**Background**
A maker of servo amplifiers for packaging machines and small machine tools needs a matching AC servo motor with a holding brake and position feedback. It will sell the two together and have the motor made under contract. Some axes are vertical and must not drop when power fails.

**Goals**
- 1.5 kW: 7.16 N m continuous at 2,000 rpm, 21.5 N m peak, 3,000 rpm at most.
- With power off, the brake holds at least 15 N m, about twice the rated torque, with no more than 1.5 degrees of free play.
- Position to 17 bits a turn. Whole turns stay counted while the machine is off.
- Bearings last 20,000 hours at 2,000 rpm under the full radial load.
- The shaft seal and position sensor can be changed without pulling the rotor.

**Constraints**
- Machine face: 120 mm square flange, pilot 110 h7 and 6 mm high, four M8 screws on a 145 mm circle.
- Shaft: 22 h6, with its tip 55 mm from the mounting face, key 8 x 7 x 42, M6 thread in the end.
- Shaft loads: 640 N radial at mid-length, 343 N axial either way.
- At most 270 mm behind the mounting face and 12 kg. Only the label and the electrical connections may pass the 120 mm square, on top, up to 120 mm above the axis with caps on.
- Existing cables fit box receptacles MS3102A20-15P (power) and MS3102A20-29P (signals).
- The amplifier gives three-phase 200 V, 12 A continuous and 35 A peak; 24 V for the brake, up to 30 W; 5 V and a 3.6 V backup cell for the sensor.
- Air up to 40 °C, no fan, IP65 with plugs mated.
- 6,000 motors a year.

The maker is a motor factory with machining, grinding, presswork, winding and assembly. Its suppliers cast, forge, mould, extrude, sinter, weld, make springs and populate circuit boards.

The designer's answer:

## What the shaft and the winding must carry

7.16 N m at 209 rad/s is 1.5 kW. The 640 N acts 27.5 mm ahead of the mounting face. With bearings centred 10.5 and 139 mm behind it, the front one carries 640 × 166.5/128.5 = 829 N and the rear one 189 N. Axial force goes to one fixed bearing, so heat can lengthen the shaft freely.

The hard cases are heat without a fan, a brake that must hold on worn or dusty linings, and a sensor whose 17 bits leave 0.6 µm a step at a track radius of 13.3 mm.

## Fitting everything into 270 mm

| Choice | Taken | Alternative | Why it loses |
|---|---|---|---|
| Winding | 12 tooth coils, 8 poles | distributed coils | They span 32 mm, so their ends need about 25 mm against 10.4. That is some 30 mm more length, all the room to spare |
| Brake place | behind the rear bearing | between rotor and rear bearing | 32 mm more bearing span, and lining dust among the magnets |
| Brake type | spring-applied | permanent-magnet | It releases only in a window of coil voltage |
| Sensor | own bearings, flexible coupling | disc straight on the shaft | Full radial load tips the shaft end about 5 µm, or 8 steps |
| Body | extruded tube, cast ends | one cast cup | Draft along an 80 mm stack, and an alloy with about half the conductivity |

From the front the lengths are: flange shield 20, housing 124, bearing plate 11, brake housing 38, encoder cover 47. Together they make 240 mm. The body's corners are notched from 41 mm off the axis, so the M8 heads and their key pass along it.

## Torque from an 80 mm stack

The bore is 66 mm. Rated torque asks for 7.16/(2π × 0.033² × 0.08) = 13 kPa of shear in the gap, which is reasonable without a fan. Each tooth has 23 turns of two 0.85 mm wires. At 0.75 N m/A hot, rated torque takes 9.5 A and peak 29 A. Cold, the constant is 0.83 N m/A, or 50 V per 1,000 rpm. At 3,000 rpm that is 150 V of the 200 V.

A phase has 92 turns of about 0.21 m, so 0.41 Ω at 120 °C. Copper loss is 3 × 9.5² × 0.41 = 111 W. The stack is therefore shrunk and bonded into the housing with heat-conducting epoxy. Cured at 140 °C, the joint is still 0.05 mm tight at 100 °C.

The magnets lie in two rows, 7.5 degrees apart. Cogging repeats every 15 degrees, so the rows oppose each other. One rotor sheet serves both rows, because half the stack is turned over. At 3,000 rpm a 23 g magnet pulls outward with about 70 N; glue and 0.3 mm of glass tape hold it, leaving 0.7 mm of air. The tape alone would bear about 7 MPa, of several hundred.

## Bearings and shaft

A 6205 in the flange shield is fixed by a shaft shoulder, a circlip and a screwed retainer. A 6204 slides in the bearing plate against a 135 N wave washer. With 14 kN of rating, 829 N gives the 6205 about 40,000 hours at 2,000 rpm. If 343 N also pulled forward all the time, about 11,000 would remain.

The shaft is C45. Its most stressed section is the brake hub's keyway, 14 mm across: 21 N m makes 39 MPa of shear there.

## Holding a load with the power off

Six springs, 149 N each, clamp a friction disc on two faces at a mean radius of 34 mm. At the ordered friction of 0.35 that holds 2 × 0.35 × 892 × 0.034 = 21 N m, and 17 at 0.28. The hub key bears on 9 × 2 mm in the hub, about 120 MPa at 21 N m where common sintered steel yields at some 250, so this joint suits holding and not repeated stops.

Three spacers set an air gap of 0.15 mm. Faced and ground lengths keep it between 0.10 and 0.20. Free play is 0.6 degrees at the disc's teeth, 0.3 at the armature's notches and about 0.2 at the hub key.

## Reading 0.6 µm steps

The encoder spindle runs on two preloaded 6701 bearings, and the shaft alone centres it. A flat cross coupling of 0.3 mm sheet lets the body follow run-out but not turn. Light passes through a glass disc and a mask to a detector. A ring magnet and a counter on the backup cell keep count of whole turns.

## Pieces at 6,000 a year

| Piece | Material | Process and what it asks |
|---|---|---|
| Housing | 6063-T6 | extruded; constant section, both bores in one chucking |
| Flange shield, bearing plate, brake housing | A380 | die-cast; draft, with stock on turned faces |
| Encoder cover, power box | A380 | die-cast; one slide for the cover, only the foot faced on the box |
| Stator and rotor sheets | M400-50A | stamped, bonded |
| Slot liners, wedges | PET | extruded, cut |
| Tooth insulators | PBT-GF30 | injection-moulded |
| Shaft | C45 | turned; seats ground in one holding |
| Balance rings | 6061-T6 | turned, shrunk on |
| Brake body | S235 | turned, pole faces ground |
| Armature, fixed plate | S235 | stamped, ground |
| Bearing retainer | S235 | stamped, tapped |
| Friction disc | phenolic lining | compression-moulded, faced |
| Brake hub | sintered steel | pressed with its teeth, bore sized |
| Spacers; springs | 11SMnPb30; spring steel | turned; coiled |
| Encoder body, hub | 6061-T6, brass | turned |
| Encoder spring | 301 | stamped in one stroke |
| Encoder board | FR4 | etched, drilled, populated |
| Box gasket, label | NBR sponge, polyester | die-cut |

Magnets, bearings, seals, receptacles, lamp, code disc and fasteners are bought.

## Keeping water out and leads in

Greased O-rings seal the housing's two ends and the cover. The power box bridges two joints, so its seat is milled to one height on three pieces, and flange sealant closes those joints. Spacers 2 mm high set the squeeze of its 3 mm sponge gasket and earth the box.

Three phase leads of 2 mm² rise through a sleeved window. The brake's two leads rise into the tail of the box. The earth lead has its own screw and comes taut last. Seven thin leads join the encoder board to its receptacle by a plug.

## Building and servicing it

The wound stator slides into the hot housing on its pin. The rotor, already carrying the flange shield, goes in on a fixture because the magnets pull. Then come the shaft seal, bearing plate, brake, brake housing, encoder, cover and power box. The end test writes the magnets' zero to the encoder. Then, with the brake's power off, it loads the shaft to 15 N m both ways, and a motor whose brake slips isn't shipped.

With the key out, the shaft seal changes from the front. Behind the cover, a plug, one M4 and three M3 screws free the encoder. A new one needs its zero written.

## Check against the brief

| Target | Verdict |
|---|---|
| 7.16 N m continuous at 40 °C | to be tested; 9.5 A, temperature decides |
| 21.5 N m peak | 29 A of 35; torque to be tested |
| 3,000 rpm | to be tested; 150 V of 200 before winding drop |
| Brake 15 N m, 30 W | met by calculation: 17 N m at 0.28 friction, 22 W; holding torque of every brake, and release when hot, to be tested |
| Free play 1.5 degrees | met at nominal sizes, about 1.1; to be tested at the tolerance limits |
| 17 bits, turns kept | to be tested on a master encoder, and the turns with the 5 V off |
| Bearings 20,000 h | fatigue met, about 40,000; grease life to be tested |
| Shaft loads | met; about 37 MPa at the output key, bending and torque together, or 110 with a notch factor of 3, against some 250 of fatigue strength; shoulder and circlip take the 343 N |
| Seal and sensor service | met: one leaves forward, the other rearward, and both main bearings stay in place |
| Machine face, shaft, receptacles | met: pilot 109.965 to 110.000, four 9 mm holes on 145, shaft 21.987 to 22.000; 22 h6 runs over the outer 47 mm, up to the 25 mm seal land |
| 270 mm; 120 mm above axis | met: 240; 105.5 with caps |
| 12 kg | 10.6 estimated; to be weighed |
| IP65 | to be tested |

The weak spots are known. Below a friction of 0.25 the brake misses 15 N m, and a vertical axis could drop. The end test therefore proves 15 N m on every brake. Linings wear and gather dust later, so the motor's instructions allow a vertical axis only if the amplifier repeats that proof every day, with the load's own torque counted in and nobody under it. At 0.75 N m/A that takes up to 20 A of its 35. The amplifier's maker still has to build this routine in, and until then I don't release the motor for vertical axes. The hot coil is estimated to release up to a gap of 0.26 mm, which leaves little for wear: 0.06 mm from the widest new gap. A wear test must show before release that this lasts; if not, the coil must use more of the 30 W allowed. The encoder may reach about 100 °C, so its chips and lamp are ordered in the 125 °C grade. Its JST GH plug and header are rated to 85 °C only, and must give way to a hotter-rated pair. A constant full axial load shortens bearing life to about 11,000 hours; whether any axis has one is still to be asked of the buyer.

design.py (build123d, millimetres) builds the pieces and their assembly, and ends with product, the parts list, where each made piece names the folder of its shop programs. Its other words: bodies: what moves as one, the first standing still; joins: how the copies of a body hold; joints: a tree, each at 0 in the pose drawn; after: joints that move first; stops: copies that meet at the end of a range; springs: their two ends; cables: drawn only; order: each copy with the way it comes from, and how far; show: about six seconds of the product at work; stands: false if it is held, hung or bolted down; mounted: what a wall, door or bench holds; in_place: wound, tied or threaded where it sits; yearly: how many are made in a year; spec: the ratings, loads, sizes and flows of such a product; drives: what moves each axis; tools: tool points with their payload; tolerances: datums, sizes and fits that matter, by piece. Part 1 of 3:

FILE: design.py
"""AC servo motor, 1.5 kW, 200 V, 7.16 N m at 2000 rpm, 120 mm flange, with holding brake and optical encoder.

Round pieces are built on their own z axis, which points to the rear of the motor; their y is up.
A name that ends in _AT is a station: its distance behind the mounting face.
"""
from math import copysign, cos, degrees, radians, sin, sqrt, tan

from build123d import *


# ---- Body
FRAME = 120
HALF = FRAME / 2
NOTCH, NOTCH_R, EDGE_R = 41, 7, 1.5                    # the corners are notched to clear the mounting screws
HOUSING_AT, PLATE_AT, BLOCK_AT, COVER_AT = 20, 144, 155, 193
STOCK = 0.6                                            # on the machined faces of the castings
DRAFT, CORE_DRAFT, CAST_R = 0.8, 2, 1                  # outside and inside, and the radius of cast corners
LEAD_IN, SLIP = 0.5, 0.03                              # chamfer and play of spigots
RING_LEAD_IN, RING_LEAD_ANGLE = 1.5, 20                # the cone that takes a greased O-ring in
PRESS = 0.02                                           # the grip of pins and keys
SPIGOT = 6
CORD, GLAND_W, GLAND_DEPTH, GLAND_FROM = 2, 2.6, 1.5, 1.5      # O-ring and its groove
BODY_SCREW = (-34.5, 50.5)                             # M5, repeated every 90 degrees
REAR_SCREW = (35.5, 53)                                # M4, repeated every 90 degrees
DOWEL, DOWEL_D, DOWEL_DEPTH = (27, 55), 3, 5.5         # clocks each casting
DOWEL_SLIP_D = 3.1                                     # in the piece that slides onto it
CLEAR = {2: 2.2, 3: 3.4, 4: 4.5, 5: 5.5}               # ISO 273 clearance holes
PITCH = {2: 0.4, 3: 0.5, 4: 0.7, 5: 0.8, 6: 1}
BEARINGS = {6205: (25, 52, 15, 33.6), 6204: (20, 47, 14, 28.6), 6701: (12, 18, 4, 13.9)}      # bore, outside, width, inner ring

# ---- Flange shield: pilot 110 h7 and four M8 on a 145 circle, the standard face of this frame
FLANGE_T, FLANGE_CORNER_D = 12, 162
PILOT_D, PILOT_H = 110, 6
PILOT_PLAY, PILOT_BAND = 0.02, (-0.015, 0.02)          # the pilot is turned to the middle of h7
MOUNT_PCD, MOUNT_D = 145, 9
WEB, RIB = 4, 3
POCKET_R, FRONT_BOSS_R, FRONT_RIB_TOP = 51.7, 30.5, 13
SKIRT_D, SKIRT_GAP = 109.4, 0.5                        # the spigot runs on as a skirt, the stator's front stop
FRONT_SLIP = 0.06                                      # this spigot goes in with the rotor hanging on it
SEAT_D, SEAT_DEPTH = 10, 14                            # cored pockets, four of them for the body screws
SIDE_POCKET, CORNER_POCKET = ((14.5, 56), (25, 54), 3.8), (59.5, 6, 10)      # ends and width; radius, size and depth
FRONT_SEAL, SEAL_LIP_D, SEAL_LIP_AT, SEAL_LIP_T = (25, 40, 5), 36, -0.5, 1.5       # the seal is changed from the front
FRONT_BEARING_AT, FRONT_ABUTMENT_D = 3, 46
RETAINER_AT = FRONT_BEARING_AT + BEARINGS[6205][2]
NIP = 0.2                                              # the outer ring stands proud of its boss, so the retainer clamps it
RETAINER_D, RETAINER_BORE, RETAINER_T, RETAINER_R = 86, 45, 4, 31.5
LUG_ANGLES, LUG_R, LUG_W, LUG_NOTCH = (30, 150, 270), 39.5, 5.8, 4.7       # three raised ribs centre and clock the retainer by its notches
RETAINER_ANGLES, RETAINER_SEAT_D, RETAINER_SEAT_AT = (90, 210, 330), 8, -0.5
SEALING_RING = (4.2, 7.9, 1)                           # DIN 7603, under the retainer's screws

# ---- Housing
HOUSING_L = PLATE_AT - HOUSING_AT
RAW_BORE, FRONT_BORE, REAR_BORE = 107.8, 110, 109
GROOVE_W, GROOVE_PITCH, GROOVE_FIRST = 4.5, 6.9, 15.8
GROOVE_DEPTHS = (2.5, 4.5, 4.5, 4.5)
REBATE = 3
FLUTE_R, FLUTE_DEPTH, FLUTE_PITCH = 0.6, 0.3, 1.5      # fine flutes on the middle band of each side, and all round the corner notches
BAND_FLUTES, NOTCH_FLUTES = 16, range(-11, 10)
PIN_AT, PIN_D, PIN_L, PIN_SUNK = 75, 5, 8, 0.3
WINDOW_AT, WINDOW_D = 126, 20                          # for the phase leads
WINDOW_SLEEVE = (18.6, 20.2, 6.5)                      # bore, outside and length
BODY_THREAD, BODY_DRILL = 13, 16
BOX_THREAD, BOX_DRILL = 4.85, 5.6
LABEL, LABEL_AT = (45, 18, 0.2), 24

# ---- Stator: 12 teeth, 23 turns of 2 x 0.85 mm on each, four coils in series a phase, in star; 0.83 N m/A cold and 0.75 hot
SHEET, STACK, STATOR_AT = 0.5, 80, 35
SHEETS = round(STACK / SHEET)
# The stack is shrunk in on a film of heat-conducting epoxy, which is cured at 140 C, while the housing stands 0.05 clear of it.
# The filled joint is then 0.15 tight at 20 C and 0.05 at a frame of 100 C; at 21.5 N m the bond bears 0.015 MPa.
STATOR_D, STATOR_BORE, TEETH = FRONT_BORE + 0.1, 66, 12
TOOTH_W, SHOE_R, YOKE_R, SLOT_MOUTH, SLOT_CORNER = 10, 35, 47.5, 3, 0.5
KEYSLOT_W, KEYSLOT_DEPTH = PIN_D + 0.05, 3.8           # slides on the pin, which is in the housing first; the epoxy fills its play
LINER_T, LINER_R, LINER_LIP = 0.5, 0.1, 3               # the thinnest wall of an extruded liner
LINER_OVER = 2                                         # past each end of the stack, for creepage
WEDGE_T, WEDGE_PLAY = 0.5, 0.15                        # the wedge lies over both lips of the liner: 2.8 of creepage from wire to shoe
SADDLE_R, CHEEK_T = 2.5, 1.5
SADDLE_H, COIL_BORE = LINER_OVER + SADDLE_R, TOOTH_W + 2 * LINER_T
LIP_R = SHOE_R + LINER_T
COIL_IN, COIL_OUT, COIL_GAP = LIP_R + WEDGE_T + 0.1, YOKE_R - LINER_T, 2.4     # the winding needle passes in the gap
GUARD = (STATOR_BORE, STATOR_BORE + 0.8, 27)           # a tube between the leads and the rotor: bore, outside and length
CHEEKS = ((SHOE_R - CHEEK_T / 2, 14.5, 8.5), (YOKE_R + CHEEK_T / 2, 22, 11))      # radius, width, height
TOOTH_ANGLES = [k * 360 / TEETH for k in range(TEETH)]

# ---- Rotor: 8 poles, two rows of crowned magnets
CORE_D, CORE_BORE, POLES, SKEW = 55, 30.15, 8, 7.5
POLE_RIB_W, POLE_RIB_H = 1, 0.8
TAB_W, TAB_R = 4.9, 13.2
MAGNET_T, MAGNET_EDGE, BAND_T = 4.5, 1.5, 0.3
MAGNET_PLAY = 0.3                                      # in each row; sheets are added until the stack is 80 to 80.5 long
MAGNET_PLACES = [(z + MAGNET_PLAY / 2, skew + (k + 0.5) * 360 / POLES) for z, skew in ((STATOR_AT, SKEW / 2), (STATOR_AT + STACK / 2, -SKEW / 2)) for k in range(POLES)]
RING_D, RING_T, RING_SHRINK = 60, 6, 0.08
RING_BORE, REAR_RING_BORE = 31, 30                     # the front ring passes freely over the core's seat, and grips only on its own
BALANCE_HOLES, BALANCE_D, BALANCE_R = 12, 4, 25

# ---- Shaft: 22 h6 x 55 with a DIN 6885 key 8 x 7 and a DIN 332 M6 centre
KEY_ANGLE = -10
TIP_AT, END_D, SEAL_LAND_AT = -55, 21.99, -8
END_BAND = (-0.003, 0.01)                              # the limits of 22 h6
KEY, KEY_AT, KEY_DEPTH = (8, 7, 42), -53, 4
FRONT_SEAT_D, COLLAR_D, CORE_SEAT_D, NECK_D, REAR_SEAT_D = 25.01, 33, REAR_RING_BORE + RING_SHRINK, 26, 20.01
RING_SEAT_D = RING_BORE + RING_SHRINK
WAIST_D, HUB_SEAT_D, REAR_LAND_D, STUB_D = 19.6, 16.98, 15, 7.98
RING_SEAT_AT, NECK_AT = STATOR_AT - RING_T, STATOR_AT + STACK + RING_T + 1
REAR_BEARING_AT, WAIST_AT, HUB_AT, REAR_LAND_AT, STUB_AT, TAIL_AT = 132, 147, 166, 185, 197, 209
RELIEF_W, RELIEF_DEPTH = 2, 0.25                       # at the ground shoulders
FRONT_CLIP, HUB_CLIP = (23.9, 1.2, 30), (16.2, 1, 21)      # DIN 471: groove, thickness, outside
CORE_KEYWAY_W, CORE_KEYWAY_R = 5, 13
HUB_KEY, HUB_KEY_DEPTH = (5, 5, 14), 3                 # DIN 6885
TIP_THREAD, TAIL_THREAD = (6, 22, 26), (4, 11, 13.5)   # size, thread, drill

# ---- Bearing plate
PLATE_T, PLATE_FLOOR, PLATE_POCKET_R, REAR_BOSS_R, REAR_ABUTMENT_D = 11, 4, 51.5, 27.5, 38
REGISTER_D, REGISTER_H, REGISTER_DEPTH = 112, 3, 3.3   # centres the brake housing and stays off its floor, so the screws clamp the joint faces
PLATE_RECESS_R, PLATE_TROUGH = 53, 7                   # round the brake's seat
PLATE_CORES = ((21.5, 54.7), 4.5, 8)                   # cored from the rear: place, size and depth
PLATE_DIMPLES = ((13.5, 55.6), 3.4, 7)                 # likewise from the front
PLATE_SLOT = ((29, 49.8), (36.2, 44.8), 4, 8)          # cored from the front: ends, width and depth
PLATE_SEAT_D, PLATE_SEAT_Z = 9, 5                      # for the body screws
WAVE = (40, 46, 0.7, 2)                                # bore, outside, strip, fitted height; it presses with 135 N
CREEP_CORD, CREEP_DEPTH, CREEP_W = 1.5, 1.25, 2        # an O-ring in the seat lets the outer ring slide, but not turn
EARTH_AT, EARTH_ANGLE, EARTH_THREAD, EARTH_DRILL = 148.5, -30, 6.1, 7.2
LUG_T, EARTH_WASHER = 0.8, (4.3, 8, 0.5)               # DIN 6798

# ---- Brake: six springs of 149 N on two faces at a mean radius of 34 hold 21 N m at the lining's least friction of 0.35,
# and 16.8 at 0.28; the hot coil pulls 1,100 N; teeth and notches leave 0.9 degrees of backlash
BRAKE_AT, BRAKE_D, BRAKE_BORE, BRAKE_T = 152, 96, 36, 19
BRAKE_COIL = (26, 36, 13.5)                            # groove: inner and outer radius, depth
BRAKE_R, AIR_GAP = 42, 0.15
FACED, GROUND = 0.01, 0.005                            # plus or minus, on each face that sets the air gap
SPRING_ANGLES, SPACER_ANGLES, BRAKE_SCREW_ANGLES = range(15, 360, 60), (45, 165, 285), (105, 225, 345)
SPRING_D, SPRING_WIRE, SPRING_COILS, SPRING_FREE, SPRING_POCKET = 8, 1.5, 6, 19.9, (8.5, 15)
SPRING_FITTED = SPRING_POCKET[1] + AIR_GAP
ARMATURE_T, ARMATURE_BORE, ARMATURE_NOTCH = 4.8, 37, 8.2
DISC_D, DISC_T, LINING_D, DISC_WEB = 74, 4, 62, 3
FIXED_D, FIXED_BORE, FIXED_T = 100, 52, 3.8
SPACER_D, SPACER_L = 8, AIR_GAP + ARMATURE_T + DISC_T
SPACER_THREAD, SPACER_DRILL = 9, 11.5
HUB_L, HUB_BORE, HUB_TEETH, HUB_ROOT_R, HUB_TIP_R = 16, 17, 18, 14.5, 17
HUB_TOOTH = (3.4, 1.8)                                 # width at root and tip
FLANK_PLAY, TIP_PLAY = 0.08, 0.25                      # a side: the flanks centre and drive the disc, and tips and roots stand clear
ARMATURE_AT = BRAKE_AT + BRAKE_T + AIR_GAP
DISC_AT = ARMATURE_AT + ARMATURE_T
FIXED_AT = DISC_AT + DISC_T
BRAKE_LEAD_AT, BRAKE_LEAD_D, BRAKE_SLEEVE = 161, 4.8, (4, 5, 23)       # sleeve: bore, outside and length
BRAKE_LEAD_SLOT = 3                                    # from the pole face to that hole: the coil drops in with its leads

# ---- Brake housing
BLOCK_L = COVER_AT - BLOCK_AT
BLOCK_ROOM_R, BLOCK_WALL, BLOCK_LOBES = 54.5, 4.5, ((-36.5, -12), (12, 29.5))      # the corners are cored from x to x
REAR_CORES = ((6.2, 24), (4.2, 12))                    # size and depth, from the front and the rear; drilled through for the M4 screws
SLEEVE_NOTCH = 6                                       # open to the joint face: the housing slides on round the brake's leads
REAR_SEAL, REAR_LIP_D, BLOCK_PAD = (15, 24, 5), 19, 2.5
COVER_BORE, COVER_RING_R, COVER_GLAND_DEPTH = 58.3, 25.5, 1.65     # a light squeeze, as this cover comes off by hand
EAR_R, EAR_ANGLES, EAR_W, EAR_T = 37.5, (30, 150, 210, 330), 9, 3.5
EAR_PAD, EAR_THREAD, EAR_DRILL = 4, 5.3, 6.1           # blind, as they lie outside the cover's O-ring
TETHER_R, TETHER_ANGLES, TETHER_THREAD, TETHER_DRILL = 25, (30, 150, 270), 6.5, 7.3

# ---- Encoder cover
COVER_R, COVER_L, COVER_END, COVER_EDGE_R = 32.5, 47, 3, 1.5
PEDESTAL, PEDESTAL_W, PEDESTAL_TOP, PEDESTAL_R, PEDESTAL_BLEND = 38.4, 39, 56.7, 2, 2
PRY_ANGLES, PRY_R, PRY_D, PRY_DEPTH = EAR_ANGLES[2:], 44, 8, 1.5       # notches for a blade under the two lower ears
PEDESTAL_ROOM, PEDESTAL_BOSS_D, PEDESTAL_WINDOW = 32, 9, (23, 20.5)        # the gasket seals on the bosses round its stops; harness window: size and place
PEDESTAL_CAST = PEDESTAL_TOP + STOCK + 0.3
PEDESTAL_THREAD, PEDESTAL_DRILL = 7.5, 9.5

# ---- Encoder: 17 bits, optical, on bearings of its own, with a magnetic turn counter
TETHER_AT, TETHER_T = COVER_AT + SPIGOT, 0.3
TETHER_RIM, TETHER_HOOP, TETHER_EYE = (25.7, 28.5), (7, 11), 3.3       # inner and outer radii
TETHER_CORNER, TETHER_LEAF, TETHER_BAR = (13, 18), 1.5, 5      # where two leaves meet the floating bar, and the widths
ENCODER_PADS, ENCODER_PAD_D, ENCODER_PAD_H = [(way * TETHER_CORNER[0], -way * 12.5) for way in (1, -1)], 5, 1      # the body stands on them, clear of the leaves
ENCODER_AT = TETHER_AT + TETHER_T
ENCODER_D, ENCODER_L, ENCODER_ROOM_D, ENCODER_LIP = 43, 17, 33, (16.5, ENCODER_PAD_H + 1)
PRELOAD_WAVE = (15.5, 17.8, 0.2, 1.5)                  # between the outer rings; it presses with 10 N
PRELOAD_SPACER = (12.05, 14, PRELOAD_WAVE[3])          # between the inner rings
ENCODER_FLOOR = ENCODER_LIP[1] + 2 * BEARINGS[6701][2] + PRELOAD_SPACER[2]
ENCODER_SCREW_R, ENCODER_ANGLES, ENCODER_THREAD, ENCODER_DRILL = 18.6, (105, 225, 345), 5.5, 6.5
BOARD_PIN, BOARD_PIN_R, BOARD_PIN_ANGLES, BOARD_PIN_DEPTH, BOARD_PIN_PLAY = (2.5, 6), 19, (10, 180), 4, 0.05     # they set the detector over the tracks
TRACK_R, TRACK_ANGLE, LAMP_Z, LAMP_LEAD_Z = 13.3, 285, 7.5, 3.8
LAMP_CAN, LAMP_FLANGE, LAMP_LENS, LAMP_PLAY = (4.7, 4.5), (5.4, 1), (3.9, 1), 0.1      # TO-46, size and height; the lens gives a parallel beam on the mask's 3 x 2 of slits
CODE_DISC, CODE_DISC_Z, TURN_MAGNET = (10, 30, 1), 14, (10, 16, 1.5)
CODE_HUB_D, CODE_SHOULDER_D, CODE_FLANGE_D, CODE_SEAT_Z = 12.01, 13.8, 20, 12.5
CODE_SPIGOT_D, CODE_HUB_L = CODE_DISC[0] - 0.1, CODE_DISC_Z + CODE_DISC[2] + TURN_MAGNET[2]        # the play lets the disc be centred by its tracks
DETECTOR, MASK = (5, 5, 1), (4, 4, 0.7)
BOARD_AT, BOARD_T, BOARD_HOLE = ENCODER_AT + ENCODER_L, 1.6, 9
HEADER, HEADER_R, HEADER_ANGLE, HEADER_PITCH = (12, 4.25, 4.2), 13, 60, 1.25       # JST GH, 7 ways
LAMP_PADS_R, LAMP_PADS_PITCH = 19, 1.5
LAMP_LEAD_D, LAMP_SLEEVE = 2.8, (2.4, 3, 6.8)          # sleeve: bore, outside and length

# ---- Power box and receptacles: MIL-DTL-5015 shell 20, thread 1 1/4-18
POWER_AT, SIGNAL_AT = 123.5, COVER_AT + PEDESTAL / 2
BOX_FRONT, BOX_BACK, BOX_RIDGE, BOX_W, BOX_H, BOX_KNEE, BOX_R = -19.8, 43.5, 27.5, 40, 20.2, 6.7, 5
BOX_EDGE_R = 1
BOX_WALL, BOX_DRAFT, BOX_BOSS_D, BOX_HOLE_D = 2.5, 1.5, 8.2, 4.6
BOX_GASKET, BOX_GASKET_OFF, BOX_GASKET_WINDOW = (67, 46, 3), 11.5, (52, 18, 14.5)      # closed-cell sponge, squeezed by a third: it pushes back with 100 N only
BOX_SEAT, BOX_SEAT_Y = (66, 44, 8), HALF - 0.5         # under the gasket, milled in housing, plate and brake housing to one height over the axis
BOX_SPACER = (3.2, 5, 2)                               # on the bare seat: they set the gasket's squeeze and earth the box
BOX_Y = BOX_SEAT_Y + BOX_SPACER[2]
SHELL_FLANGE, SHELL_FLANGE_T, SHELL_HOLES, SHELL_D, SHELL_H, SHELL_CUTOUT = 38, 3, 29.4, 31.75, 22, 30
SHELL_TAIL, CUPS, SHELL_GASKET_T, SHELL_GAP = (28.5, 8), 12, 1, 0.8
SHELL_STOP = (3.2, 6, SHELL_GAP)                       # in the gasket's holes: the screws clamp metal on metal
POWER_Y, SIGNAL_Y = BOX_Y + BOX_H + SHELL_GAP, PEDESTAL_TOP + SHELL_GAP
CAP_D, CAP_H, CAP_RIM_D, CAP_T = 33.4, 14, 37, 1


def polar(r, angle):
    return r * cos(radians(angle)), r * sin(radians(angle))


def turned(point, angle):
    (x, y), (c, s) = point, polar(1, angle)
    return x * c - y * s, x * s + y * c


def four(point):
    return [turned(point, angle) for angle in (0, 90, 180, 270)]


def circle_of(r, angles):
    return [polar(r, angle) for angle in angles]


def lean(depth, angle):
    return depth * tan(radians(angle))


def spigot(d, foot, way, play=SLIP):
    """Radius and height along a spigot from its foot to its end, without the O-ring groove."""
    r = (d - play) / 2
    return [(r, foot), (r, foot + way * (SPIGOT - LEAD_IN)), (r - LEAD_IN, foot + way * SPIGOT)]


def gland(d, foot, way, depth=GLAND_DEPTH):
    """The O-ring groove of that spigot: root diameter, and where it begins and ends."""
    return d - 2 * depth, *sorted((foot + way * GLAND_FROM, foot + way * (GLAND_FROM + GLAND_W)))


def bore(d, mouth, floor, size=LEAD_IN, angle=45):
    """Radius and height along a bore with a lead-in."""
    way = 1 if floor > mouth else -1
    return [(d / 2 + lean(size, angle), mouth), (d / 2, mouth + way * size), (d / 2, floor)]


def ring_bore(d, mouth, floor):
    """A bore that slides over an O-ring."""
    return bore(d, mouth, floor, RING_LEAD_IN, RING_LEAD_ANGLE)


SHELL_SCREWS = four((SHELL_HOLES / 2, SHELL_HOLES / 2))
POWER_PINS = [(0, 0), *circle_of(7.9, range(0, 360, 60))]
SIGNAL_PINS = [(0, 0), *circle_of(4.8, range(0, 360, 72)), *circle_of(9.4, [k * 360 / 11 for k in range(11)])]
SWING = FLANGE_CORNER_D / 2 + 1

# ---- Turned contours, as (radius, height)
FLANGE_FRONT = [(SEAL_LIP_D / 2 - 2, -PILOT_H), *spigot(PILOT_D, 0, -1, PILOT_PLAY)[::-1], (SWING, 0)]
SKIRT_AT, BOSS_AT = STATOR_AT - SKIRT_GAP, RETAINER_AT - NIP
FLANGE_REAR = [(POCKET_R - 2, SKIRT_AT), (SKIRT_D / 2 - LEAD_IN, SKIRT_AT), (SKIRT_D / 2, SKIRT_AT - LEAD_IN), (SKIRT_D / 2, HOUSING_AT + SPIGOT + LEAD_IN),
               *spigot(FRONT_BORE, HOUSING_AT, 1, FRONT_SLIP)[1::-1], (SWING, HOUSING_AT)]
FLANGE_BORE = [(LUG_R - 1, BOSS_AT), *bore(BEARINGS[6205][1], BOSS_AT, FRONT_BEARING_AT), (FRONT_ABUTMENT_D / 2, FRONT_BEARING_AT),
               (FRONT_ABUTMENT_D / 2, SEAL_LIP_AT + SEAL_LIP_T), (SEAL_LIP_D / 2, SEAL_LIP_AT + SEAL_LIP_T), (SEAL_LIP_D / 2, SEAL_LIP_AT - 1)]
FLANGE_SEAL_SEAT = [*bore(FRONT_SEAL[1], -PILOT_H, SEAL_LIP_AT), (SEAL_LIP_D / 2 - 1, SEAL_LIP_AT)]
FLANGE_GLAND = gland(FRONT_BORE, HOUSING_AT, 1)
STATOR_STOP = STATOR_AT + STACK - HOUSING_AT
HOUSING_BORE = [*ring_bore(FRONT_BORE, 0, STATOR_STOP), (REAR_BORE / 2, STATOR_STOP), *ring_bore(REAR_BORE, HOUSING_L, STATOR_STOP)[1::-1]]
BOSS_END, BRAKE_SEAT, PLATE_END = REAR_BEARING_AT - PLATE_AT, BRAKE_AT - PLATE_AT, PLATE_T + REGISTER_H
PLATE_FRONT = [(PLATE_POCKET_R - 2, -SPIGOT), *spigot(REAR_BORE, 0, -1)[::-1], (SWING, 0)]
PLATE_BORE = [(REAR_BOSS_R + 2, BOSS_END), *bore(BEARINGS[6204][1] + 0.02, BOSS_END, PLATE_FLOOR), (REAR_ABUTMENT_D / 2, PLATE_FLOOR), (REAR_ABUTMENT_D / 2, BRAKE_SEAT + 1)]
PLATE_REAR = [(BRAKE_D / 2 - 2, PLATE_END), ((REGISTER_D - SLIP) / 2 - LEAD_IN, PLATE_END), ((REGISTER_D - SLIP) / 2, PLATE_END - LEAD_IN), ((REGISTER_D - SLIP) / 2, PLATE_T), (SWING, PLATE_T)]
PLATE_RECESS = [*bore(BRAKE_D, PLATE_END, BRAKE_SEAT), (REAR_ABUTMENT_D / 2 - 2, BRAKE_SEAT)]
PLATE_GLAND = gland(REAR_BORE, 0, -1)
CREEP_GLAND = (BEARINGS[6204][1] + 2 * CREEP_DEPTH, *[BOSS_END + (BEARINGS[6204][2] + way * CREEP_W) / 2 for way in (-1, 1)])
BLOCK_FRONT = [(SWING, 0), *bore(REGISTER_D, 0, REGISTER_DEPTH), (BLOCK_ROOM_R - 1, REGISTER_DEPTH)]
BLOCK_REAR = [(TETHER_R - 6, BLOCK_L + SPIGOT), *spigot(COVER_BORE, BLOCK_L, 1)[::-1], (SWING, BLOCK_L)]
BLOCK_BORE = [*bore(REAR_SEAL[1], BLOCK_L, BLOCK_L - REAR_SEAL[2]), (REAR_LIP_D / 2, BLOCK_L - REAR_SEAL[2]), (REAR_LIP_D / 2, BLOCK_L - WEB - BLOCK_PAD - 1)]
BLOCK_GLAND = gland(COVER_BORE, BLOCK_L, 1, COVER_GLAND_DEPTH)
COVER_MOUTH = [(HALF + 3, 0), *ring_bore(COVER_BORE, 0, SPIGOT + 1), (COVER_BORE / 2 - 2, SPIGOT + 3)]
BRAKE_OUTSIDE = [((BRAKE_D - SLIP) / 2 - LEAD_IN, 0), ((BRAKE_D - SLIP) / 2, LEAD_IN), ((BRAKE_D - SLIP) / 2, BRAKE_T - LEAD_IN), ((BRAKE_D - SLIP) / 2 - LEAD_IN, BRAKE_T)]
ENCODER_INSIDE = [(ENCODER_ROOM_D / 2, ENCODER_L), (ENCODER_ROOM_D / 2, ENCODER_FLOOR), *bore(BEARINGS[6701][1] + 0.02, ENCODER_FLOOR, ENCODER_LIP[1]),
                  (ENCODER_LIP[0] / 2, ENCODER_LIP[1]), (ENCODER_LIP[0] / 2, 0)]
CODE_HUB_OUTSIDE = [(CODE_HUB_D / 2 - 0.3, 0), (CODE_HUB_D / 2, 0.3), (CODE_HUB_D / 2, ENCODER_FLOOR), (CODE_SHOULDER_D / 2, ENCODER_FLOOR), (CODE_SHOULDER_D / 2, ENCODER_FLOOR + 1),
                    (CODE_FLANGE_D / 2, ENCODER_FLOOR + 1), (CODE_FLANGE_D / 2, CODE_DISC_Z), (CODE_SPIGOT_D / 2, CODE_DISC_Z),
                    (CODE_SPIGOT_D / 2, CODE_HUB_L - 0.3), (CODE_SPIGOT_D / 2 - 0.3, CODE_HUB_L)]
CODE_HUB_BORE, CODE_HUB_DEPTH, CODE_HEAD_D = 8, TAIL_AT - ENCODER_AT, 7.5
# The shaft's steps (diameter, from, to), and its grooves (root diameter, from, to)
SHAFT_FRONT = [(END_D, TIP_AT, SEAL_LAND_AT), (FRONT_SEAT_D, SEAL_LAND_AT, RETAINER_AT), (COLLAR_D, RETAINER_AT, RING_SEAT_AT)]
SHAFT_REAR = [(STUB_D, TAIL_AT, STUB_AT), (REAR_LAND_D, STUB_AT, REAR_LAND_AT), (HUB_SEAT_D, REAR_LAND_AT, HUB_AT), (WAIST_D, HUB_AT, WAIST_AT),
              (REAR_SEAT_D, WAIST_AT, REAR_BEARING_AT), (NECK_D, REAR_BEARING_AT, NECK_AT), (CORE_SEAT_D, NECK_AT, STATOR_AT), (RING_SEAT_D, STATOR_AT, RING_SEAT_AT)]
FRONT_GROOVES = [(FRONT_CLIP[0], FRONT_BEARING_AT - FRONT_CLIP[1] - 0.1, FRONT_BEARING_AT), (FRONT_SEAT_D - 2 * RELIEF_DEPTH, RETAINER_AT - RELIEF_W, RETAINER_AT)]
REAR_GROOVES = [(HUB_CLIP[0], HUB_AT + HUB_L, HUB_AT + HUB_L + HUB_CLIP[1] + 0.1),
                *[(d - 2 * RELIEF_DEPTH, z, z + RELIEF_W) for d, z in ((HUB_SEAT_D, HUB_AT), (REAR_SEAT_D, REAR_BEARING_AT), (RING_SEAT_D, RING_SEAT_AT))]]
# Keyways: width, height of the floor, from, to
KEYWAYS = [(KEY[0] - PRESS, END_D / 2 - KEY_DEPTH, TIP_AT - KEY[0], KEY_AT + KEY[2]),
           (CORE_KEYWAY_W, CORE_KEYWAY_R, STATOR_AT - CORE_KEYWAY_W / 2 - 1, NECK_AT + CORE_KEYWAY_W / 2),
           (HUB_KEY[0] - PRESS, HUB_SEAT_D / 2 - HUB_KEY_DEPTH, HUB_AT + (HUB_L - HUB_KEY[2]) / 2, HUB_AT + (HUB_L + HUB_KEY[2]) / 2)]


def stepped(steps):
    """The contour of a row of shaft steps, each with a lead-in."""
    points = []
    for d, start, end in steps:
        size = min(LEAD_IN, d / 2 - points[-1][0]) if points else LEAD_IN
        points += [(d / 2 - size, start), (d / 2, start + (size if end > start else -size)), (d / 2, end)]
    return [p for p, q in zip(points, [None] + points) if p != q]


# ======== Sketches and features that several pieces share

def profile(*points):
    """A closed half section through the z axis."""
    with BuildSketch(Plane.XZ) as sketch:
        Polygon(*points, align=None)
    return sketch.sketch


def band(inner, outer, z0, z1):
    return profile((inner, z0), (outer, z0), (outer, z1), (inner, z1))


def beyond(contour, z):
    """The half section between a turned contour and the height z."""
    return profile(*contour, (contour[-1][0], z), (contour[0][0], z))


def within(contour):
    """The half section between a bored contour and the axis."""
    return profile(*contour, (0, contour[-1][1]), (0, contour[0][1]))


def groove(root, z0, z1):
    return band(root / 2, root / 2 + 3, z0, z1)


def hole(d, depth, thread=None, mouth=0.0, point=True):
    """A drilled hole from z = 0 downward; with thread, it is tapped d to that depth."""
    core = (d - PITCH[d]) / 2 if thread and thread < depth else d / 2
    with BuildPart() as tool:
        revolve(profile((0, 1), (d / 2 + mouth, 1), (d / 2 + mouth, 0), *([(d / 2, -mouth)] if mouth else []),
                        *([(d / 2, -thread), (core, -thread)] if core < d / 2 else []), (core, -depth), (0, -depth - point * lean(core, 20))), Axis.Z)
    return tool.part


def from_rear(points, z):
    return Locations(*[Pos(x, y, z) for x, y in points])


def from_front(points, z):
    return Locations(*[Pos(x, y, z) * Rot(180, 0, 0) for x, y in points])


def from_top(points, y):
    """Points are (x, z)."""
    return Locations(*[Pos(x, y, z) * Rot(-90, 0, 0) for x, z in points])


def post(d, z0, z1, draft, tip=0.0, root=0.0):
    """A drafted boss or core pin, d across at z0 and thinner at z1, with a radius at its tip or root."""
    foot = [(d / 2 + 2 * root, z0), (d / 2, z0)] if root else [(d / 2, z0)]
    sunk = z0 - (0.5 if z1 > z0 else -0.5) * bool(root)
    with BuildPart() as pin:
        with BuildSketch(Plane.XZ) as section:
            Polygon((0, sunk), *[(foot[0][0], sunk)] * bool(root), *foot, (d / 2 - lean(abs(z1 - z0), draft), z1), (0, z1), align=None)
            for radius, corner in ((tip, (d / 2, z1)), (root, (d / 2, z0))):
                if radius:
                    fillet(section.vertices().sort_by_distance(corner)[0], radius)
        revolve(axis=Axis.Z)
    return pin.part


def body_outline(z=0.0, half=HALF, edge_r=EDGE_R):
    """The square with notched corners that the whole body follows."""
    with BuildSketch(Plane.XY.offset(z)) as outline:
        Rectangle(2 * half, 2 * NOTCH)
        Rectangle(2 * NOTCH, 2 * half)
        fillet([v for v in outline.vertices() if max(abs(v.X), abs(v.Y)) < NOTCH + 1], NOTCH_R)
        if edge_r:
            fillet([v for v in outline.vertices() if max(abs(v.X), abs(v.Y)) > half - 1], edge_r)
    return outline.sketch


def ribs(inner, outer, angles, z, width=RIB + 0.5):
    with BuildSketch(Plane.XY.offset(z)) as sketch:
        with Locations(*[Rot(0, 0, a) * Pos((inner + outer) / 2, 0) for a in angles]):
            Rectangle(outer - inner, width)
    return sketch.sketch


def box_seat(station):
    """The outline of the power box's seat, on the piece that begins at that station."""
    with BuildSketch(Plane.ZX.offset(BOX_SEAT_Y)) as seat, Locations((POWER_AT + BOX_GASKET_OFF - station, 0)):
        RectangleRounded(*BOX_SEAT)
    return seat.sketch


def plain_ring(inner_d, outer_d, length):
    with BuildPart() as ring:
        with BuildSketch():
            Circle(outer_d / 2)
            Circle(inner_d / 2, mode=Mode.SUBTRACT)
        extrude(amount=length)
    return ring.part


# ======== Body

def flange_casting():
    front, rear, floor, boss_top = -PILOT_H - STOCK, SKIRT_AT + STOCK, WEB - PILOT_H, BOSS_AT + STOCK
    with BuildPart() as casting:
        with BuildSketch(Plane.XY.offset(-STOCK)):
            Rectangle(FRAME, FRAME)
            Circle(FLANGE_CORNER_D / 2, mode=Mode.INTERSECT)
        extrude(amount=FLANGE_T + STOCK, taper=DRAFT)
        extrude(body_outline(-STOCK, edge_r=0), HOUSING_AT + 2 * STOCK, taper=DRAFT)
        add(post(PILOT_D + 2 * STOCK, -STOCK, front, CORE_DRAFT))
        add(post(FRONT_BORE + 2 * STOCK, HOUSING_AT + STOCK, rear, CORE_DRAFT))
        # the pocket for the coil ends, and in it the bearing boss with its ribs and screw bosses
        add(post(2 * POCKET_R, rear, floor, 1, tip=CAST_R), mode=Mode.SUBTRACT)
        add(post(2 * FRONT_BOSS_R, floor, boss_top, 1.5, root=CAST_R))
        extrude(ribs(FRONT_BOSS_R - 2, POCKET_R + 1, range(30, 360, 60), floor), FRONT_RIB_TOP - floor, taper=CORE_DRAFT)
        extrude(ribs(LUG_R - 0.3, POCKET_R + 1, LUG_ANGLES, floor, LUG_W), RETAINER_AT + RETAINER_T - LEAD_IN - floor, taper=CORE_DRAFT)
        with from_rear(circle_of(RETAINER_R, RETAINER_ANGLES), 0):
            add(post(RETAINER_SEAT_D + 4, floor, boss_top, CORE_DRAFT))
            add(post(RETAINER_SEAT_D - STOCK, front, RETAINER_SEAT_AT - STOCK, 3), mode=Mode.SUBTRACT)
            add(post(CLEAR[4] - 0.3, boss_top, FRONT_BEARING_AT + 4, 2.5), mode=Mode.SUBTRACT)
        # cored bores
        add(post(BEARINGS[6205][1] - STOCK, boss_top, FRONT_BEARING_AT + STOCK, 1.5), mode=Mode.SUBTRACT)
        add(post(FRONT_ABUTMENT_D - 2 * STOCK, boss_top, SEAL_LIP_AT + SEAL_LIP_T + STOCK, 0.8), mode=Mode.SUBTRACT)
        add(post(FRONT_SEAL[1] - STOCK, front, SEAL_LIP_AT - STOCK, CORE_DRAFT), mode=Mode.SUBTRACT)
        add(post(SEAL_LIP_D - STOCK, FRONT_BEARING_AT, SEAL_LIP_AT - STOCK, CORE_DRAFT), mode=Mode.SUBTRACT)
        with from_rear(four(BODY_SCREW) + four((-BODY_SCREW[0], BODY_SCREW[1])), 0):
            add(post(SEAT_D, -STOCK, SEAT_DEPTH, CORE_DRAFT), mode=Mode.SUBTRACT)
        (x0, y0), (x1, y1), width = SIDE_POCKET
        with BuildSketch(Plane.XY.offset(-STOCK)), PolarLocations(0, 4):
            for side in (1, -1):
                SlotCenterPoint((side * (x0 + x1) / 2, (y0 + y1) / 2), (side * x1, y1), width)
        extrude(amount=SEAT_DEPTH + STOCK, taper=CORE_DRAFT, mode=Mode.SUBTRACT)
        with PolarLocations(CORNER_POCKET[0], 4, 45):
            add(post(CORNER_POCKET[1], -STOCK, CORNER_POCKET[2], 3, tip=CAST_R), mode=Mode.SUBTRACT)
        with PolarLocations(MOUNT_PCD / 2, 4, 45):
            add(post(MOUNT_D - STOCK, -STOCK, FLANGE_T, CORE_DRAFT), mode=Mode.SUBTRACT)
    return casting.part


def make_flange_shield():
    with BuildPart() as shield:
        add(flange_casting())
        for cut in (beyond(FLANGE_FRONT, -PILOT_H - 2), beyond(FLANGE_REAR, SKIRT_AT + 2), groove(*FLANGE_GLAND),
                    within([(FLANGE_BORE[0][0], BOSS_AT + 2), *FLANGE_BORE]), within(FLANGE_SEAL_SEAT)):
            revolve(cut, Axis.Z, mode=Mode.SUBTRACT)
        with PolarLocations(MOUNT_PCD / 2, 4, 45):
            Hole(MOUNT_D / 2)
        with Locations(*four(BODY_SCREW)):
            Hole(CLEAR[5] / 2)
        with from_front(circle_of(RETAINER_R, RETAINER_ANGLES), -PILOT_H):
            CounterBoreHole(CLEAR[4] / 2, RETAINER_SEAT_D / 2, PILOT_H + RETAINER_SEAT_AT)
        with from_rear([DOWEL], HOUSING_AT):
            add(hole(DOWEL_D - PRESS, DOWEL_DEPTH + 1), mode=Mode.SUBTRACT)
    return shield.part


def notch_flute(run):
    """The centre of a flute that lies so far round a corner notch from its middle, toward the top."""
    arc = min(abs(run), radians(45) * NOTCH_R)
    inner, outer = polar(NOTCH_R + FLUTE_DEPTH - FLUTE_R, 45 - degrees(arc / NOTCH_R))
    place = NOTCH + NOTCH_R - inner, NOTCH + NOTCH_R - outer + abs(run) - arc
    return place if run > 0 else place[::-1]


def housing_section():
    """The extrusion; its far side and underside repeat the near side and the top."""
    with BuildSketch() as section:
        add(body_outline(edge_r=0))
        with GridLocations(2 * NOTCH, FRAME, 2, 2):
            Rectangle(2 * REBATE, 2 * REBATE, mode=Mode.SUBTRACT)
        for k, depth in enumerate(GROOVE_DEPTHS):
            with GridLocations(FRAME, 2 * (GROOVE_FIRST + k * GROOVE_PITCH), 2, 2):
                RectangleRounded(2 * depth, GROOVE_W, 1, mode=Mode.SUBTRACT)
        with GridLocations(FRAME + 2 * (FLUTE_R - FLUTE_DEPTH), FLUTE_PITCH, 2, BAND_FLUTES):
            Circle(FLUTE_R, mode=Mode.SUBTRACT)
        flutes = [notch_flute(k * FLUTE_PITCH) for k in NOTCH_FLUTES]
        with Locations(*[(side * x, up * y) for x, y in flutes for side in (1, -1) for up in (1, -1)]):
            Circle(FLUTE_R, mode=Mode.SUBTRACT)
        Circle(RAW_BORE / 2, mode=Mode.SUBTRACT)
    return section.sketch


def make_housing():
    with BuildPart() as housing:
        extrude(housing_section(), HOUSING_L)
        revolve(within(HOUSING_BORE), Axis.Z, mode=Mode.SUBTRACT)
        for face, z in ((from_front, 0), (from_rear, HOUSING_L)):
            with face(four(BODY_SCREW), z):
                add(hole(5, BODY_DRILL, BODY_THREAD), mode=Mode.SUBTRACT)
            with face([DOWEL], z):
                add(hole(DOWEL_SLIP_D, DOWEL_DEPTH + 1), mode=Mode.SUBTRACT)
        with from_top([(0, PIN_AT - HOUSING_AT)], HALF):
            add(hole(PIN_D - PRESS, 10, mouth=LEAD_IN), mode=Mode.SUBTRACT)
        extrude(box_seat(HOUSING_AT), 1, mode=Mode.SUBTRACT)
        with from_top([(0, WINDOW_AT - HOUSING_AT)], BOX_SEAT_Y):
            add(hole(WINDOW_D, 10, mouth=LEAD_IN), mode=Mode.SUBTRACT)
        with from_top([(x, POWER_AT - HOUSING_AT + z) for x, z in SHELL_SCREWS], BOX_SEAT_Y):
            add(hole(3, BOX_DRILL, BOX_THREAD), mode=Mode.SUBTRACT)
    return housing.part


def plate_cores(more):
    start, end, width, depth = PLATE_SLOT
    with BuildPart() as cores:
        with BuildSketch(Plane.XY.offset(-STOCK)), PolarLocations(0, 4):
            SlotCenterPoint((Vector(start) + Vector(end)) / 2, end, width + more)
        extrude(amount=depth + more, taper=3)
        (x, y), size, depth = PLATE_DIMPLES
        with from_rear(four((x, y)) + four((-x, y)), -STOCK):
            add(post(size + more, 0, depth + more, 3, tip=CAST_R))
    return cores.part


def plate_casting():
    parting, front, rear = PLATE_T + STOCK, -SPIGOT - STOCK, PLATE_END + STOCK
    with BuildPart() as casting:
        extrude(body_outline(parting), -PLATE_T - 2 * STOCK, taper=DRAFT)
        add(post(REAR_BORE + 2 * STOCK, -STOCK, front, CORE_DRAFT))
        add(post(REGISTER_D + 2 * STOCK, parting, rear, CORE_DRAFT))
        add(post(2 * PLATE_POCKET_R, front, PLATE_FLOOR, 1, tip=CAST_R), mode=Mode.SUBTRACT)
        add(post(2 * REAR_BOSS_R + 1, PLATE_FLOOR, BOSS_END - STOCK, CORE_DRAFT, root=CAST_R))
        extrude(ribs(REAR_BOSS_R - 1, PLATE_POCKET_R + 1, range(45, 360, 60), PLATE_FLOOR), -PLATE_FLOOR - 1, taper=3)
        with from_rear(circle_of(BRAKE_R, BRAKE_SCREW_ANGLES), 0):
            add(post(9, PLATE_FLOOR, -2, 3))
        # the brake's recess, with six pads that centre it
        add(post(2 * PLATE_RECESS_R, rear, PLATE_TROUGH, 3, tip=CAST_R), mode=Mode.SUBTRACT)
        add(post(BRAKE_D - 0.5, PLATE_TROUGH, BRAKE_SEAT + STOCK, 3))
        extrude(ribs(BRAKE_D / 2 - STOCK - 0.3, PLATE_RECESS_R + 1, range(15, 360, 60), PLATE_TROUGH), rear - PLATE_TROUGH, taper=3)
        (x, y), size, depth = PLATE_CORES
        with from_rear(four((x, y)) + four((-x, y)), 0):
            add(post(size, parting, parting - depth, 3, tip=CAST_R), mode=Mode.SUBTRACT)
        add(plate_cores(0), mode=Mode.SUBTRACT)
        with from_rear(four(BODY_SCREW), 0):
            add(post(PLATE_SEAT_D - STOCK, parting, PLATE_SEAT_Z + STOCK, 3), mode=Mode.SUBTRACT)
        with from_rear(four(REAR_SCREW), 0):
            add(post(3.2, parting, PLATE_FLOOR, 3), mode=Mode.SUBTRACT)
        add(post(BEARINGS[6204][1] - STOCK, BOSS_END - STOCK, PLATE_FLOOR - STOCK, 1.5), mode=Mode.SUBTRACT)
        add(post(REAR_ABUTMENT_D - STOCK, 0, BRAKE_SEAT + STOCK, CORE_DRAFT), mode=Mode.SUBTRACT)
    return casting.part


def make_bearing_plate():
    with BuildPart() as plate:
        add(plate_casting())
        for cut in (beyond(PLATE_FRONT, -SPIGOT - 2), groove(*PLATE_GLAND), within([(PLATE_BORE[0][0], BOSS_END - 2), *PLATE_BORE]),
                    band(0, CREEP_GLAND[0] / 2, *CREEP_GLAND[1:]), beyond(PLATE_REAR, PLATE_END + 2), within(PLATE_RECESS[:-1])):
            revolve(cut, Axis.Z, mode=Mode.SUBTRACT)
        with from_rear(four(BODY_SCREW), PLATE_T):
            CounterBoreHole(CLEAR[5] / 2, PLATE_SEAT_D / 2, PLATE_T - PLATE_SEAT_Z)
        with Locations(*four(REAR_SCREW), *circle_of(BRAKE_R, BRAKE_SCREW_ANGLES)):
            Hole(4 / 2)
        with Locations(DOWEL):
            Hole((DOWEL_D - PRESS) / 2)
        extrude(box_seat(PLATE_AT), 1, mode=Mode.SUBTRACT)
        with from_top([(0, EARTH_AT - PLATE_AT)], BOX_SEAT_Y):
            add(hole(4, EARTH_DRILL, EARTH_THREAD), mode=Mode.SUBTRACT)
    return plate.part


def block_casting():
    floor, back, top = BLOCK_L - WEB, BLOCK_L + STOCK, BLOCK_L + SPIGOT + STOCK
    with BuildPart() as casting:
        extrude(body_outline(-STOCK), BLOCK_L + 2 * STOCK, taper=DRAFT)
        add(post(2 * BLOCK_ROOM_R, -STOCK, floor, 1.5, tip=CAST_R), mode=Mode.SUBTRACT)
        for x0, x1 in BLOCK_LOBES:
            with BuildPart(mode=Mode.SUBTRACT):
                with BuildSketch(Plane.XY.offset(-STOCK)), PolarLocations(0, 4), Locations(((x0 + x1) / 2, HALF - BLOCK_WALL)):
                    RectangleRounded(x1 - x0, 18, 4, align=(Align.CENTER, Align.MAX))
                extrude(amount=floor + STOCK, taper=1.5)
        with Locations(DOWEL):
            add(post(2 * DOWEL_D + 1.5, floor + 0.5, -STOCK, 1))
        for (size, depth), mouth, way in zip(REAR_CORES, (-STOCK, back), (1, -1)):
            with from_rear(four(REAR_SCREW), 0):
                add(post(size, mouth, mouth + way * depth, CORE_DRAFT), mode=Mode.SUBTRACT)
        # pads inside for the seal and the cover screws
        add(post(REAR_SEAL[1] + 8, floor, floor - BLOCK_PAD, 5, root=CAST_R))
        with from_rear(circle_of(EAR_R, EAR_ANGLES), 0):
            add(post(8, floor, floor - EAR_PAD, 5, root=CAST_R))
        # the cover's spigot, with three bosses for the encoder spring
        add(post(COVER_BORE + 2 * STOCK, back, top, CORE_DRAFT))
        add(post(2 * COVER_RING_R, top, BLOCK_L, 3, tip=CAST_R), mode=Mode.SUBTRACT)
        with from_rear(circle_of(TETHER_R, TETHER_ANGLES), 0):
            add(post(7.5, BLOCK_L, top, 3))
        add(post(REAR_SEAL[1] - STOCK, BLOCK_L, BLOCK_L - REAR_SEAL[2] + STOCK, 3), mode=Mode.SUBTRACT)
        add(post(REAR_LIP_D - STOCK, floor, floor - BLOCK_PAD, 3), mode=Mode.SUBTRACT)
    return casting.part


def make_brake_housing():
    with BuildPart() as block:
        add(block_casting())
        for cut in (beyond(BLOCK_FRONT, -2), beyond(BLOCK_REAR, BLOCK_L + SPIGOT + 2), groove(*BLOCK_GLAND), within(BLOCK_BORE)):
            revolve(cut, Axis.Z, mode=Mode.SUBTRACT)
        with from_rear(circle_of(EAR_R, EAR_ANGLES), BLOCK_L):
            add(hole(3, EAR_DRILL, EAR_THREAD), mode=Mode.SUBTRACT)
        with from_rear(circle_of(TETHER_R, TETHER_ANGLES), BLOCK_L + SPIGOT):
            add(hole(3, TETHER_DRILL, TETHER_THREAD), mode=Mode.SUBTRACT)
        with from_front([DOWEL], 0):
            add(hole(DOWEL_SLIP_D, DOWEL_DEPTH + 1), mode=Mode.SUBTRACT)
        with Locations(*four(REAR_SCREW)):
            Hole(CLEAR[4] / 2)
        extrude(box_seat(BLOCK_AT), 1, mode=Mode.SUBTRACT)
        with BuildSketch(Plane.ZX.offset(HALF)):
            SlotCenterToCenter(2 * (BRAKE_LEAD_AT - BLOCK_AT), SLEEVE_NOTCH)
        extrude(amount=BLOCK_ROOM_R - HALF - 1, mode=Mode.SUBTRACT)
    return block.part


def cover_room():
    return post(COVER_BORE - STOCK, -STOCK, COVER_L - COVER_END, 1.3, tip=COVER_EDGE_R)


def cover_slide():
    """The room in the pedestal, down to the wall of the cup."""
    with BuildPart() as slide:
        with BuildSketch(Plane(origin=(0, PEDESTAL_CAST, PEDESTAL / 2), x_dir=(1, 0, 0), z_dir=(0, -1, 0))):
            Rectangle(PEDESTAL_ROOM, PEDESTAL_ROOM)
            with Locations(*SHELL_SCREWS):
                Circle(PEDESTAL_BOSS_D / 2, mode=Mode.SUBTRACT)
        extrude(amount=PEDESTAL_CAST - COVER_R + 8, taper=1.5)
        add(post(2 * COVER_R - 0.5, 0, COVER_L, 1), mode=Mode.SUBTRACT)
        with from_top([(0, PEDESTAL_WINDOW[1])], 0):
            add(post(PEDESTAL_WINDOW[0], COVER_R + 1, COVER_R - 10, CORE_DRAFT))
    return slide.part


def pry_notches():
    with BuildPart() as notches, from_rear(circle_of(PRY_R, PRY_ANGLES), 0):
        add(post(PRY_D, -STOCK, PRY_DEPTH, 5))
    return notches.part

def cover_casting():
    with BuildPart() as casting:
        add(post(2 * COVER_R, -STOCK, COVER_L, 1, tip=COVER_EDGE_R))
        with BuildPart() as pedestal:
            with BuildSketch(Plane.XY.offset(-STOCK)):
                Rectangle(PEDESTAL_W, PEDESTAL_CAST, align=(Align.CENTER, Align.MIN))
            extrude(amount=PEDESTAL + STOCK, taper=DRAFT)
            fillet(pedestal.faces().sort_by(Axis.Z)[-1].edges().filter_by(Axis.Y), PEDESTAL_R)
        fillet([edge for edge in casting.edges(Select.NEW) if edge.center().Z > 1], PEDESTAL_BLEND)
        with BuildSketch(Plane.XY.offset(-STOCK)):
            with Locations(*[Rot(0, 0, a) * Pos(EAR_R - 5, 0) for a in EAR_ANGLES]):
                SlotCenterToCenter(10, EAR_W)
        extrude(amount=EAR_T + STOCK, taper=CORE_DRAFT)
        add(pry_notches(), mode=Mode.SUBTRACT)
        add(cover_room(), mode=Mode.SUBTRACT)
        add(cover_slide(), mode=Mode.SUBTRACT)
    return casting.part


def make_encoder_cover():
    with BuildPart() as cover:
        add(cover_casting())
        revolve(within([(COVER_MOUTH[0][0], -2), *COVER_MOUTH]), Axis.Z, mode=Mode.SUBTRACT)
        split(bisect_by=Plane.XZ.offset(-PEDESTAL_TOP))
        with Locations(*circle_of(EAR_R, EAR_ANGLES)):
            Hole(CLEAR[3] / 2)
        with from_top([(x, PEDESTAL / 2 + z) for x, z in SHELL_SCREWS], PEDESTAL_TOP):
            add(hole(3, PEDESTAL_DRILL, PEDESTAL_THREAD), mode=Mode.SUBTRACT)
    return cover.part


def box_body(wall):
    """The box from its foot up, x to the rear; with a wall, the room inside it."""
    top = BOX_H - wall
    slope = (BOX_BACK - BOX_RIDGE) / (BOX_H - BOX_KNEE)
    knee = BOX_KNEE - wall * (sqrt(1 + slope ** 2) - 1) / slope
    with BuildPart() as body:
        for z, back in ((-STOCK, BOX_BACK), (knee, BOX_BACK - lean(knee, BOX_DRAFT)), (top, BOX_BACK - slope * (top - knee))):
            inset = wall + lean(z, BOX_DRAFT)
            with BuildSketch(Plane.XY.offset(z)), Locations(((BOX_FRONT + inset + back - wall) / 2, 0)):
                RectangleRounded(back - wall - BOX_FRONT - inset, BOX_W - 2 * inset, BOX_R - wall)
        loft(ruled=True)
        fillet(body.faces().sort_by(Axis.Z)[-1].edges(), BOX_EDGE_R)
    return body.part


def box_casting():
    with BuildPart() as casting:
        add(box_body(0))
        with BuildPart(mode=Mode.SUBTRACT):
            add(box_body(BOX_WALL))
            # the screw bosses grow out of the side walls, and the front pair fills the corners
            with BuildSketch(Plane.XY.offset(BOX_H - BOX_WALL)):
                for x, y in SHELL_SCREWS:
                    forward = BOX_R * (x < 0)
                    with Locations((x - forward / 2, y + copysign(BOX_R / 2, y))):
                        RectangleRounded(BOX_BOSS_D + forward, BOX_BOSS_D + BOX_R, BOX_BOSS_D / 2 - 0.5)
            extrude(amount=BOX_WALL - BOX_H - STOCK, taper=BOX_DRAFT, mode=Mode.SUBTRACT)
        with from_rear(SHELL_SCREWS, 0):
            add(post(BOX_HOLE_D, BOX_H, -STOCK, BOX_DRAFT), mode=Mode.SUBTRACT)
        add(post(SHELL_CUTOUT, BOX_H - BOX_WALL, BOX_H, 3), mode=Mode.SUBTRACT)
    return casting.part


def make_power_box():
    with BuildPart() as box:
        add(box_casting())
        split(bisect_by=Plane.XY)
    return box.part


def make_box_gasket():
    with BuildPart() as gasket:
        with BuildSketch():
            with Locations((BOX_GASKET_OFF, 0)):
                RectangleRounded(*BOX_GASKET[:2], 0.5)
            with Locations((BOX_GASKET_WINDOW[2], 0)):
                RectangleRounded(*BOX_GASKET_WINDOW[:2], 3, mode=Mode.SUBTRACT)
            with Locations(*SHELL_SCREWS):
                Circle(BOX_SPACER[1] / 2, mode=Mode.SUBTRACT)
        extrude(amount=BOX_GASKET[2])
    return gasket.part


def make_label():
    with BuildPart() as label:
        with BuildSketch():
            RectangleRounded(*LABEL[:2], 1)
        extrude(amount=LABEL[2])
    return label.part


def retainer_blank():
    with BuildPart() as blank:
        with BuildSketch():
            Circle(RETAINER_D / 2)
            Circle(RETAINER_BORE / 2, mode=Mode.SUBTRACT)
            with PolarLocations(RETAINER_D / 2, len(LUG_ANGLES), LUG_ANGLES[0]):
                RectangleRounded(RETAINER_D - 2 * LUG_R, LUG_NOTCH, 0.5, mode=Mode.SUBTRACT)
        extrude(amount=RETAINER_T)
    return blank.part


def make_bearing_retainer():
    with BuildPart() as retainer:
        add(retainer_blank())
        with Locations(*circle_of(RETAINER_R, RETAINER_ANGLES)):
            Hole(4 / 2)
    return retainer.part


# ======== Stator

def slot_wall(lip):
    """One slot's corners, with the slot's middle along x: from a shoe round the yoke to the other shoe."""
    half = 180 / TEETH
    side = [turned(p, -half) for p in ((SHOE_R, TOOTH_W / 2 + lip), (SHOE_R, TOOTH_W / 2), (YOKE_R, TOOTH_W / 2))]
    return [*side, (YOKE_R / cos(radians(half)), 0), *[(x, -y) for x, y in side[::-1]]]


def slot_corners():
    """The whole slot, with its mouth into the bore."""
    half = radians(180 / TEETH)
    wall = slot_wall(SHOE_R * tan(half) - SLOT_MOUTH / 2 / cos(half) - TOOTH_W / 2)
    return [(STATOR_BORE / 2 - 2, -SLOT_MOUTH / 2), *wall, (STATOR_BORE / 2 - 2, SLOT_MOUTH / 2)]


def slot_outline():
    with BuildSketch() as slot:
        Polygon(*slot_corners(), align=None)
        fillet([v for v in slot.vertices() if abs(v.Y) > SLOT_MOUTH], SLOT_CORNER)
    return slot.sketch


def make_stator_sheet():
    with BuildPart() as sheet:
        with BuildSketch():
            Circle(STATOR_D / 2)
            Circle(STATOR_BORE / 2, mode=Mode.SUBTRACT)
            with PolarLocations(0, TEETH, 180 / TEETH):
                add(slot_outline(), mode=Mode.SUBTRACT)
            with PolarLocations(FRONT_BORE / 2, 1, 90):
                RectangleRounded(2 * KEYSLOT_DEPTH, KEYSLOT_W, 0.5, mode=Mode.SUBTRACT)
        extrude(amount=SHEET)
    return sheet.part


def make_slot_liner():
    with BuildPart() as liner:
        with BuildSketch():
            with BuildLine():
                FilletPolyline(*slot_wall(LINER_LIP), radius=LINER_R + LINER_T)
                offset(amount=LINER_T, side=Side.LEFT)
            make_face()
        extrude(amount=STACK + 2 * LINER_OVER)
    return liner.part


def make_slot_wedge():
    """Slides in after winding, with the slot's middle along x: its wings close the mouth, and its blade parts the two phases."""
    half, edge = 180 / TEETH, COIL_BORE / 2 + WEDGE_PLAY
    root = (LIP_R + WEDGE_T - WEDGE_T / 2 * sin(radians(half))) / cos(radians(half))
    side = [turned((LIP_R, edge), -half), turned((LIP_R + WEDGE_T, edge), -half), (root, -WEDGE_T / 2), (COIL_OUT / cos(radians(half)) - 2 * WEDGE_PLAY, -WEDGE_T / 2)]
    with BuildPart() as wedge:
        with BuildSketch():
            Polygon((LIP_R / cos(radians(half)), 0), *side, *[(x, -y) for x, y in side[::-1]], align=None)
        extrude(amount=STACK + 2 * LINER_OVER)
    return wedge.part


def make_tooth_insulator():
    """Stands on the end of a tooth, which lies along x."""
    with BuildPart() as cap:
        with BuildSketch(Plane.YZ.offset(SHOE_R - CHEEK_T / 2)) as saddle:
            Rectangle(TOOTH_W, SADDLE_H, align=(Align.CENTER, Align.MIN))
            fillet(saddle.vertices().group_by(Axis.Y)[-1], SADDLE_R)
        extrude(amount=YOKE_R - SHOE_R + CHEEK_T)
        for r, width, height in CHEEKS:
            with BuildSketch(), Locations((r, 0)):
                RectangleRounded(CHEEK_T, width, 0.4)
            extrude(amount=height, taper=1)
        # a rib on the inner cheek keeps the turns off the wedge's way
        with BuildSketch(Plane.XY.offset(SADDLE_H)), Locations((SHOE_R, 0)):
            RectangleRounded(2 * (COIL_IN - SHOE_R), CHEEK_T, 0.4)
        extrude(amount=CHEEKS[0][2] - SADDLE_H, taper=1)
        with BuildSketch(), Locations(((LIP_R + COIL_OUT) / 2, 0)):
            RectangleRounded(COIL_OUT - LIP_R, TOOTH_W - 2 * CHEEK_T, 1)
        extrude(amount=SADDLE_H - CHEEK_T, taper=3, mode=Mode.SUBTRACT)
    return cap.part


def coil_build(r):
    """How thick the winding lies at that place along the tooth."""
    return lean(r, 180 / TEETH) - COIL_GAP / 2 - COIL_BORE / 2


def make_coil():
    with BuildPart() as coil:
        for r in (COIL_IN, COIL_OUT):
            with BuildSketch(Plane.YZ.offset(r)):
                RectangleRounded(COIL_BORE + 2 * coil_build(r), STACK + 2 * SADDLE_H + 2 * coil_build(r), SADDLE_R + coil_build(r))
        loft()
        with BuildSketch(Plane.YZ):
            RectangleRounded(COIL_BORE, STACK + 2 * SADDLE_H, SADDLE_R)
        extrude(amount=YOKE_R, mode=Mode.SUBTRACT)
    return coil.part


# ======== Rotor

def make_shaft():
    with BuildPart() as shaft:
        revolve(within(stepped(SHAFT_FRONT) + stepped(SHAFT_REAR)[::-1]), Axis.Z)
        for root, z0, z1 in FRONT_GROOVES + REAR_GROOVES:
            revolve(band(root / 2, root / 2 + 1, z0, z1), Axis.Z, mode=Mode.SUBTRACT)
        for face, z, (size, thread, depth) in ((from_front, TIP_AT, TIP_THREAD), (from_rear, TAIL_AT, TAIL_THREAD)):
            with face([(0, 0)], z):
                add(hole(size, depth, thread, mouth=LEAD_IN), mode=Mode.SUBTRACT)
        for width, floor, z0, z1 in KEYWAYS:
            with BuildSketch(Plane.ZX.offset(floor)), Locations(((z0 + z1) / 2, 0)):
                SlotOverall(z1 - z0, width)
            extrude(amount=KEY_DEPTH + 1, mode=Mode.SUBTRACT)
    return shaft.part
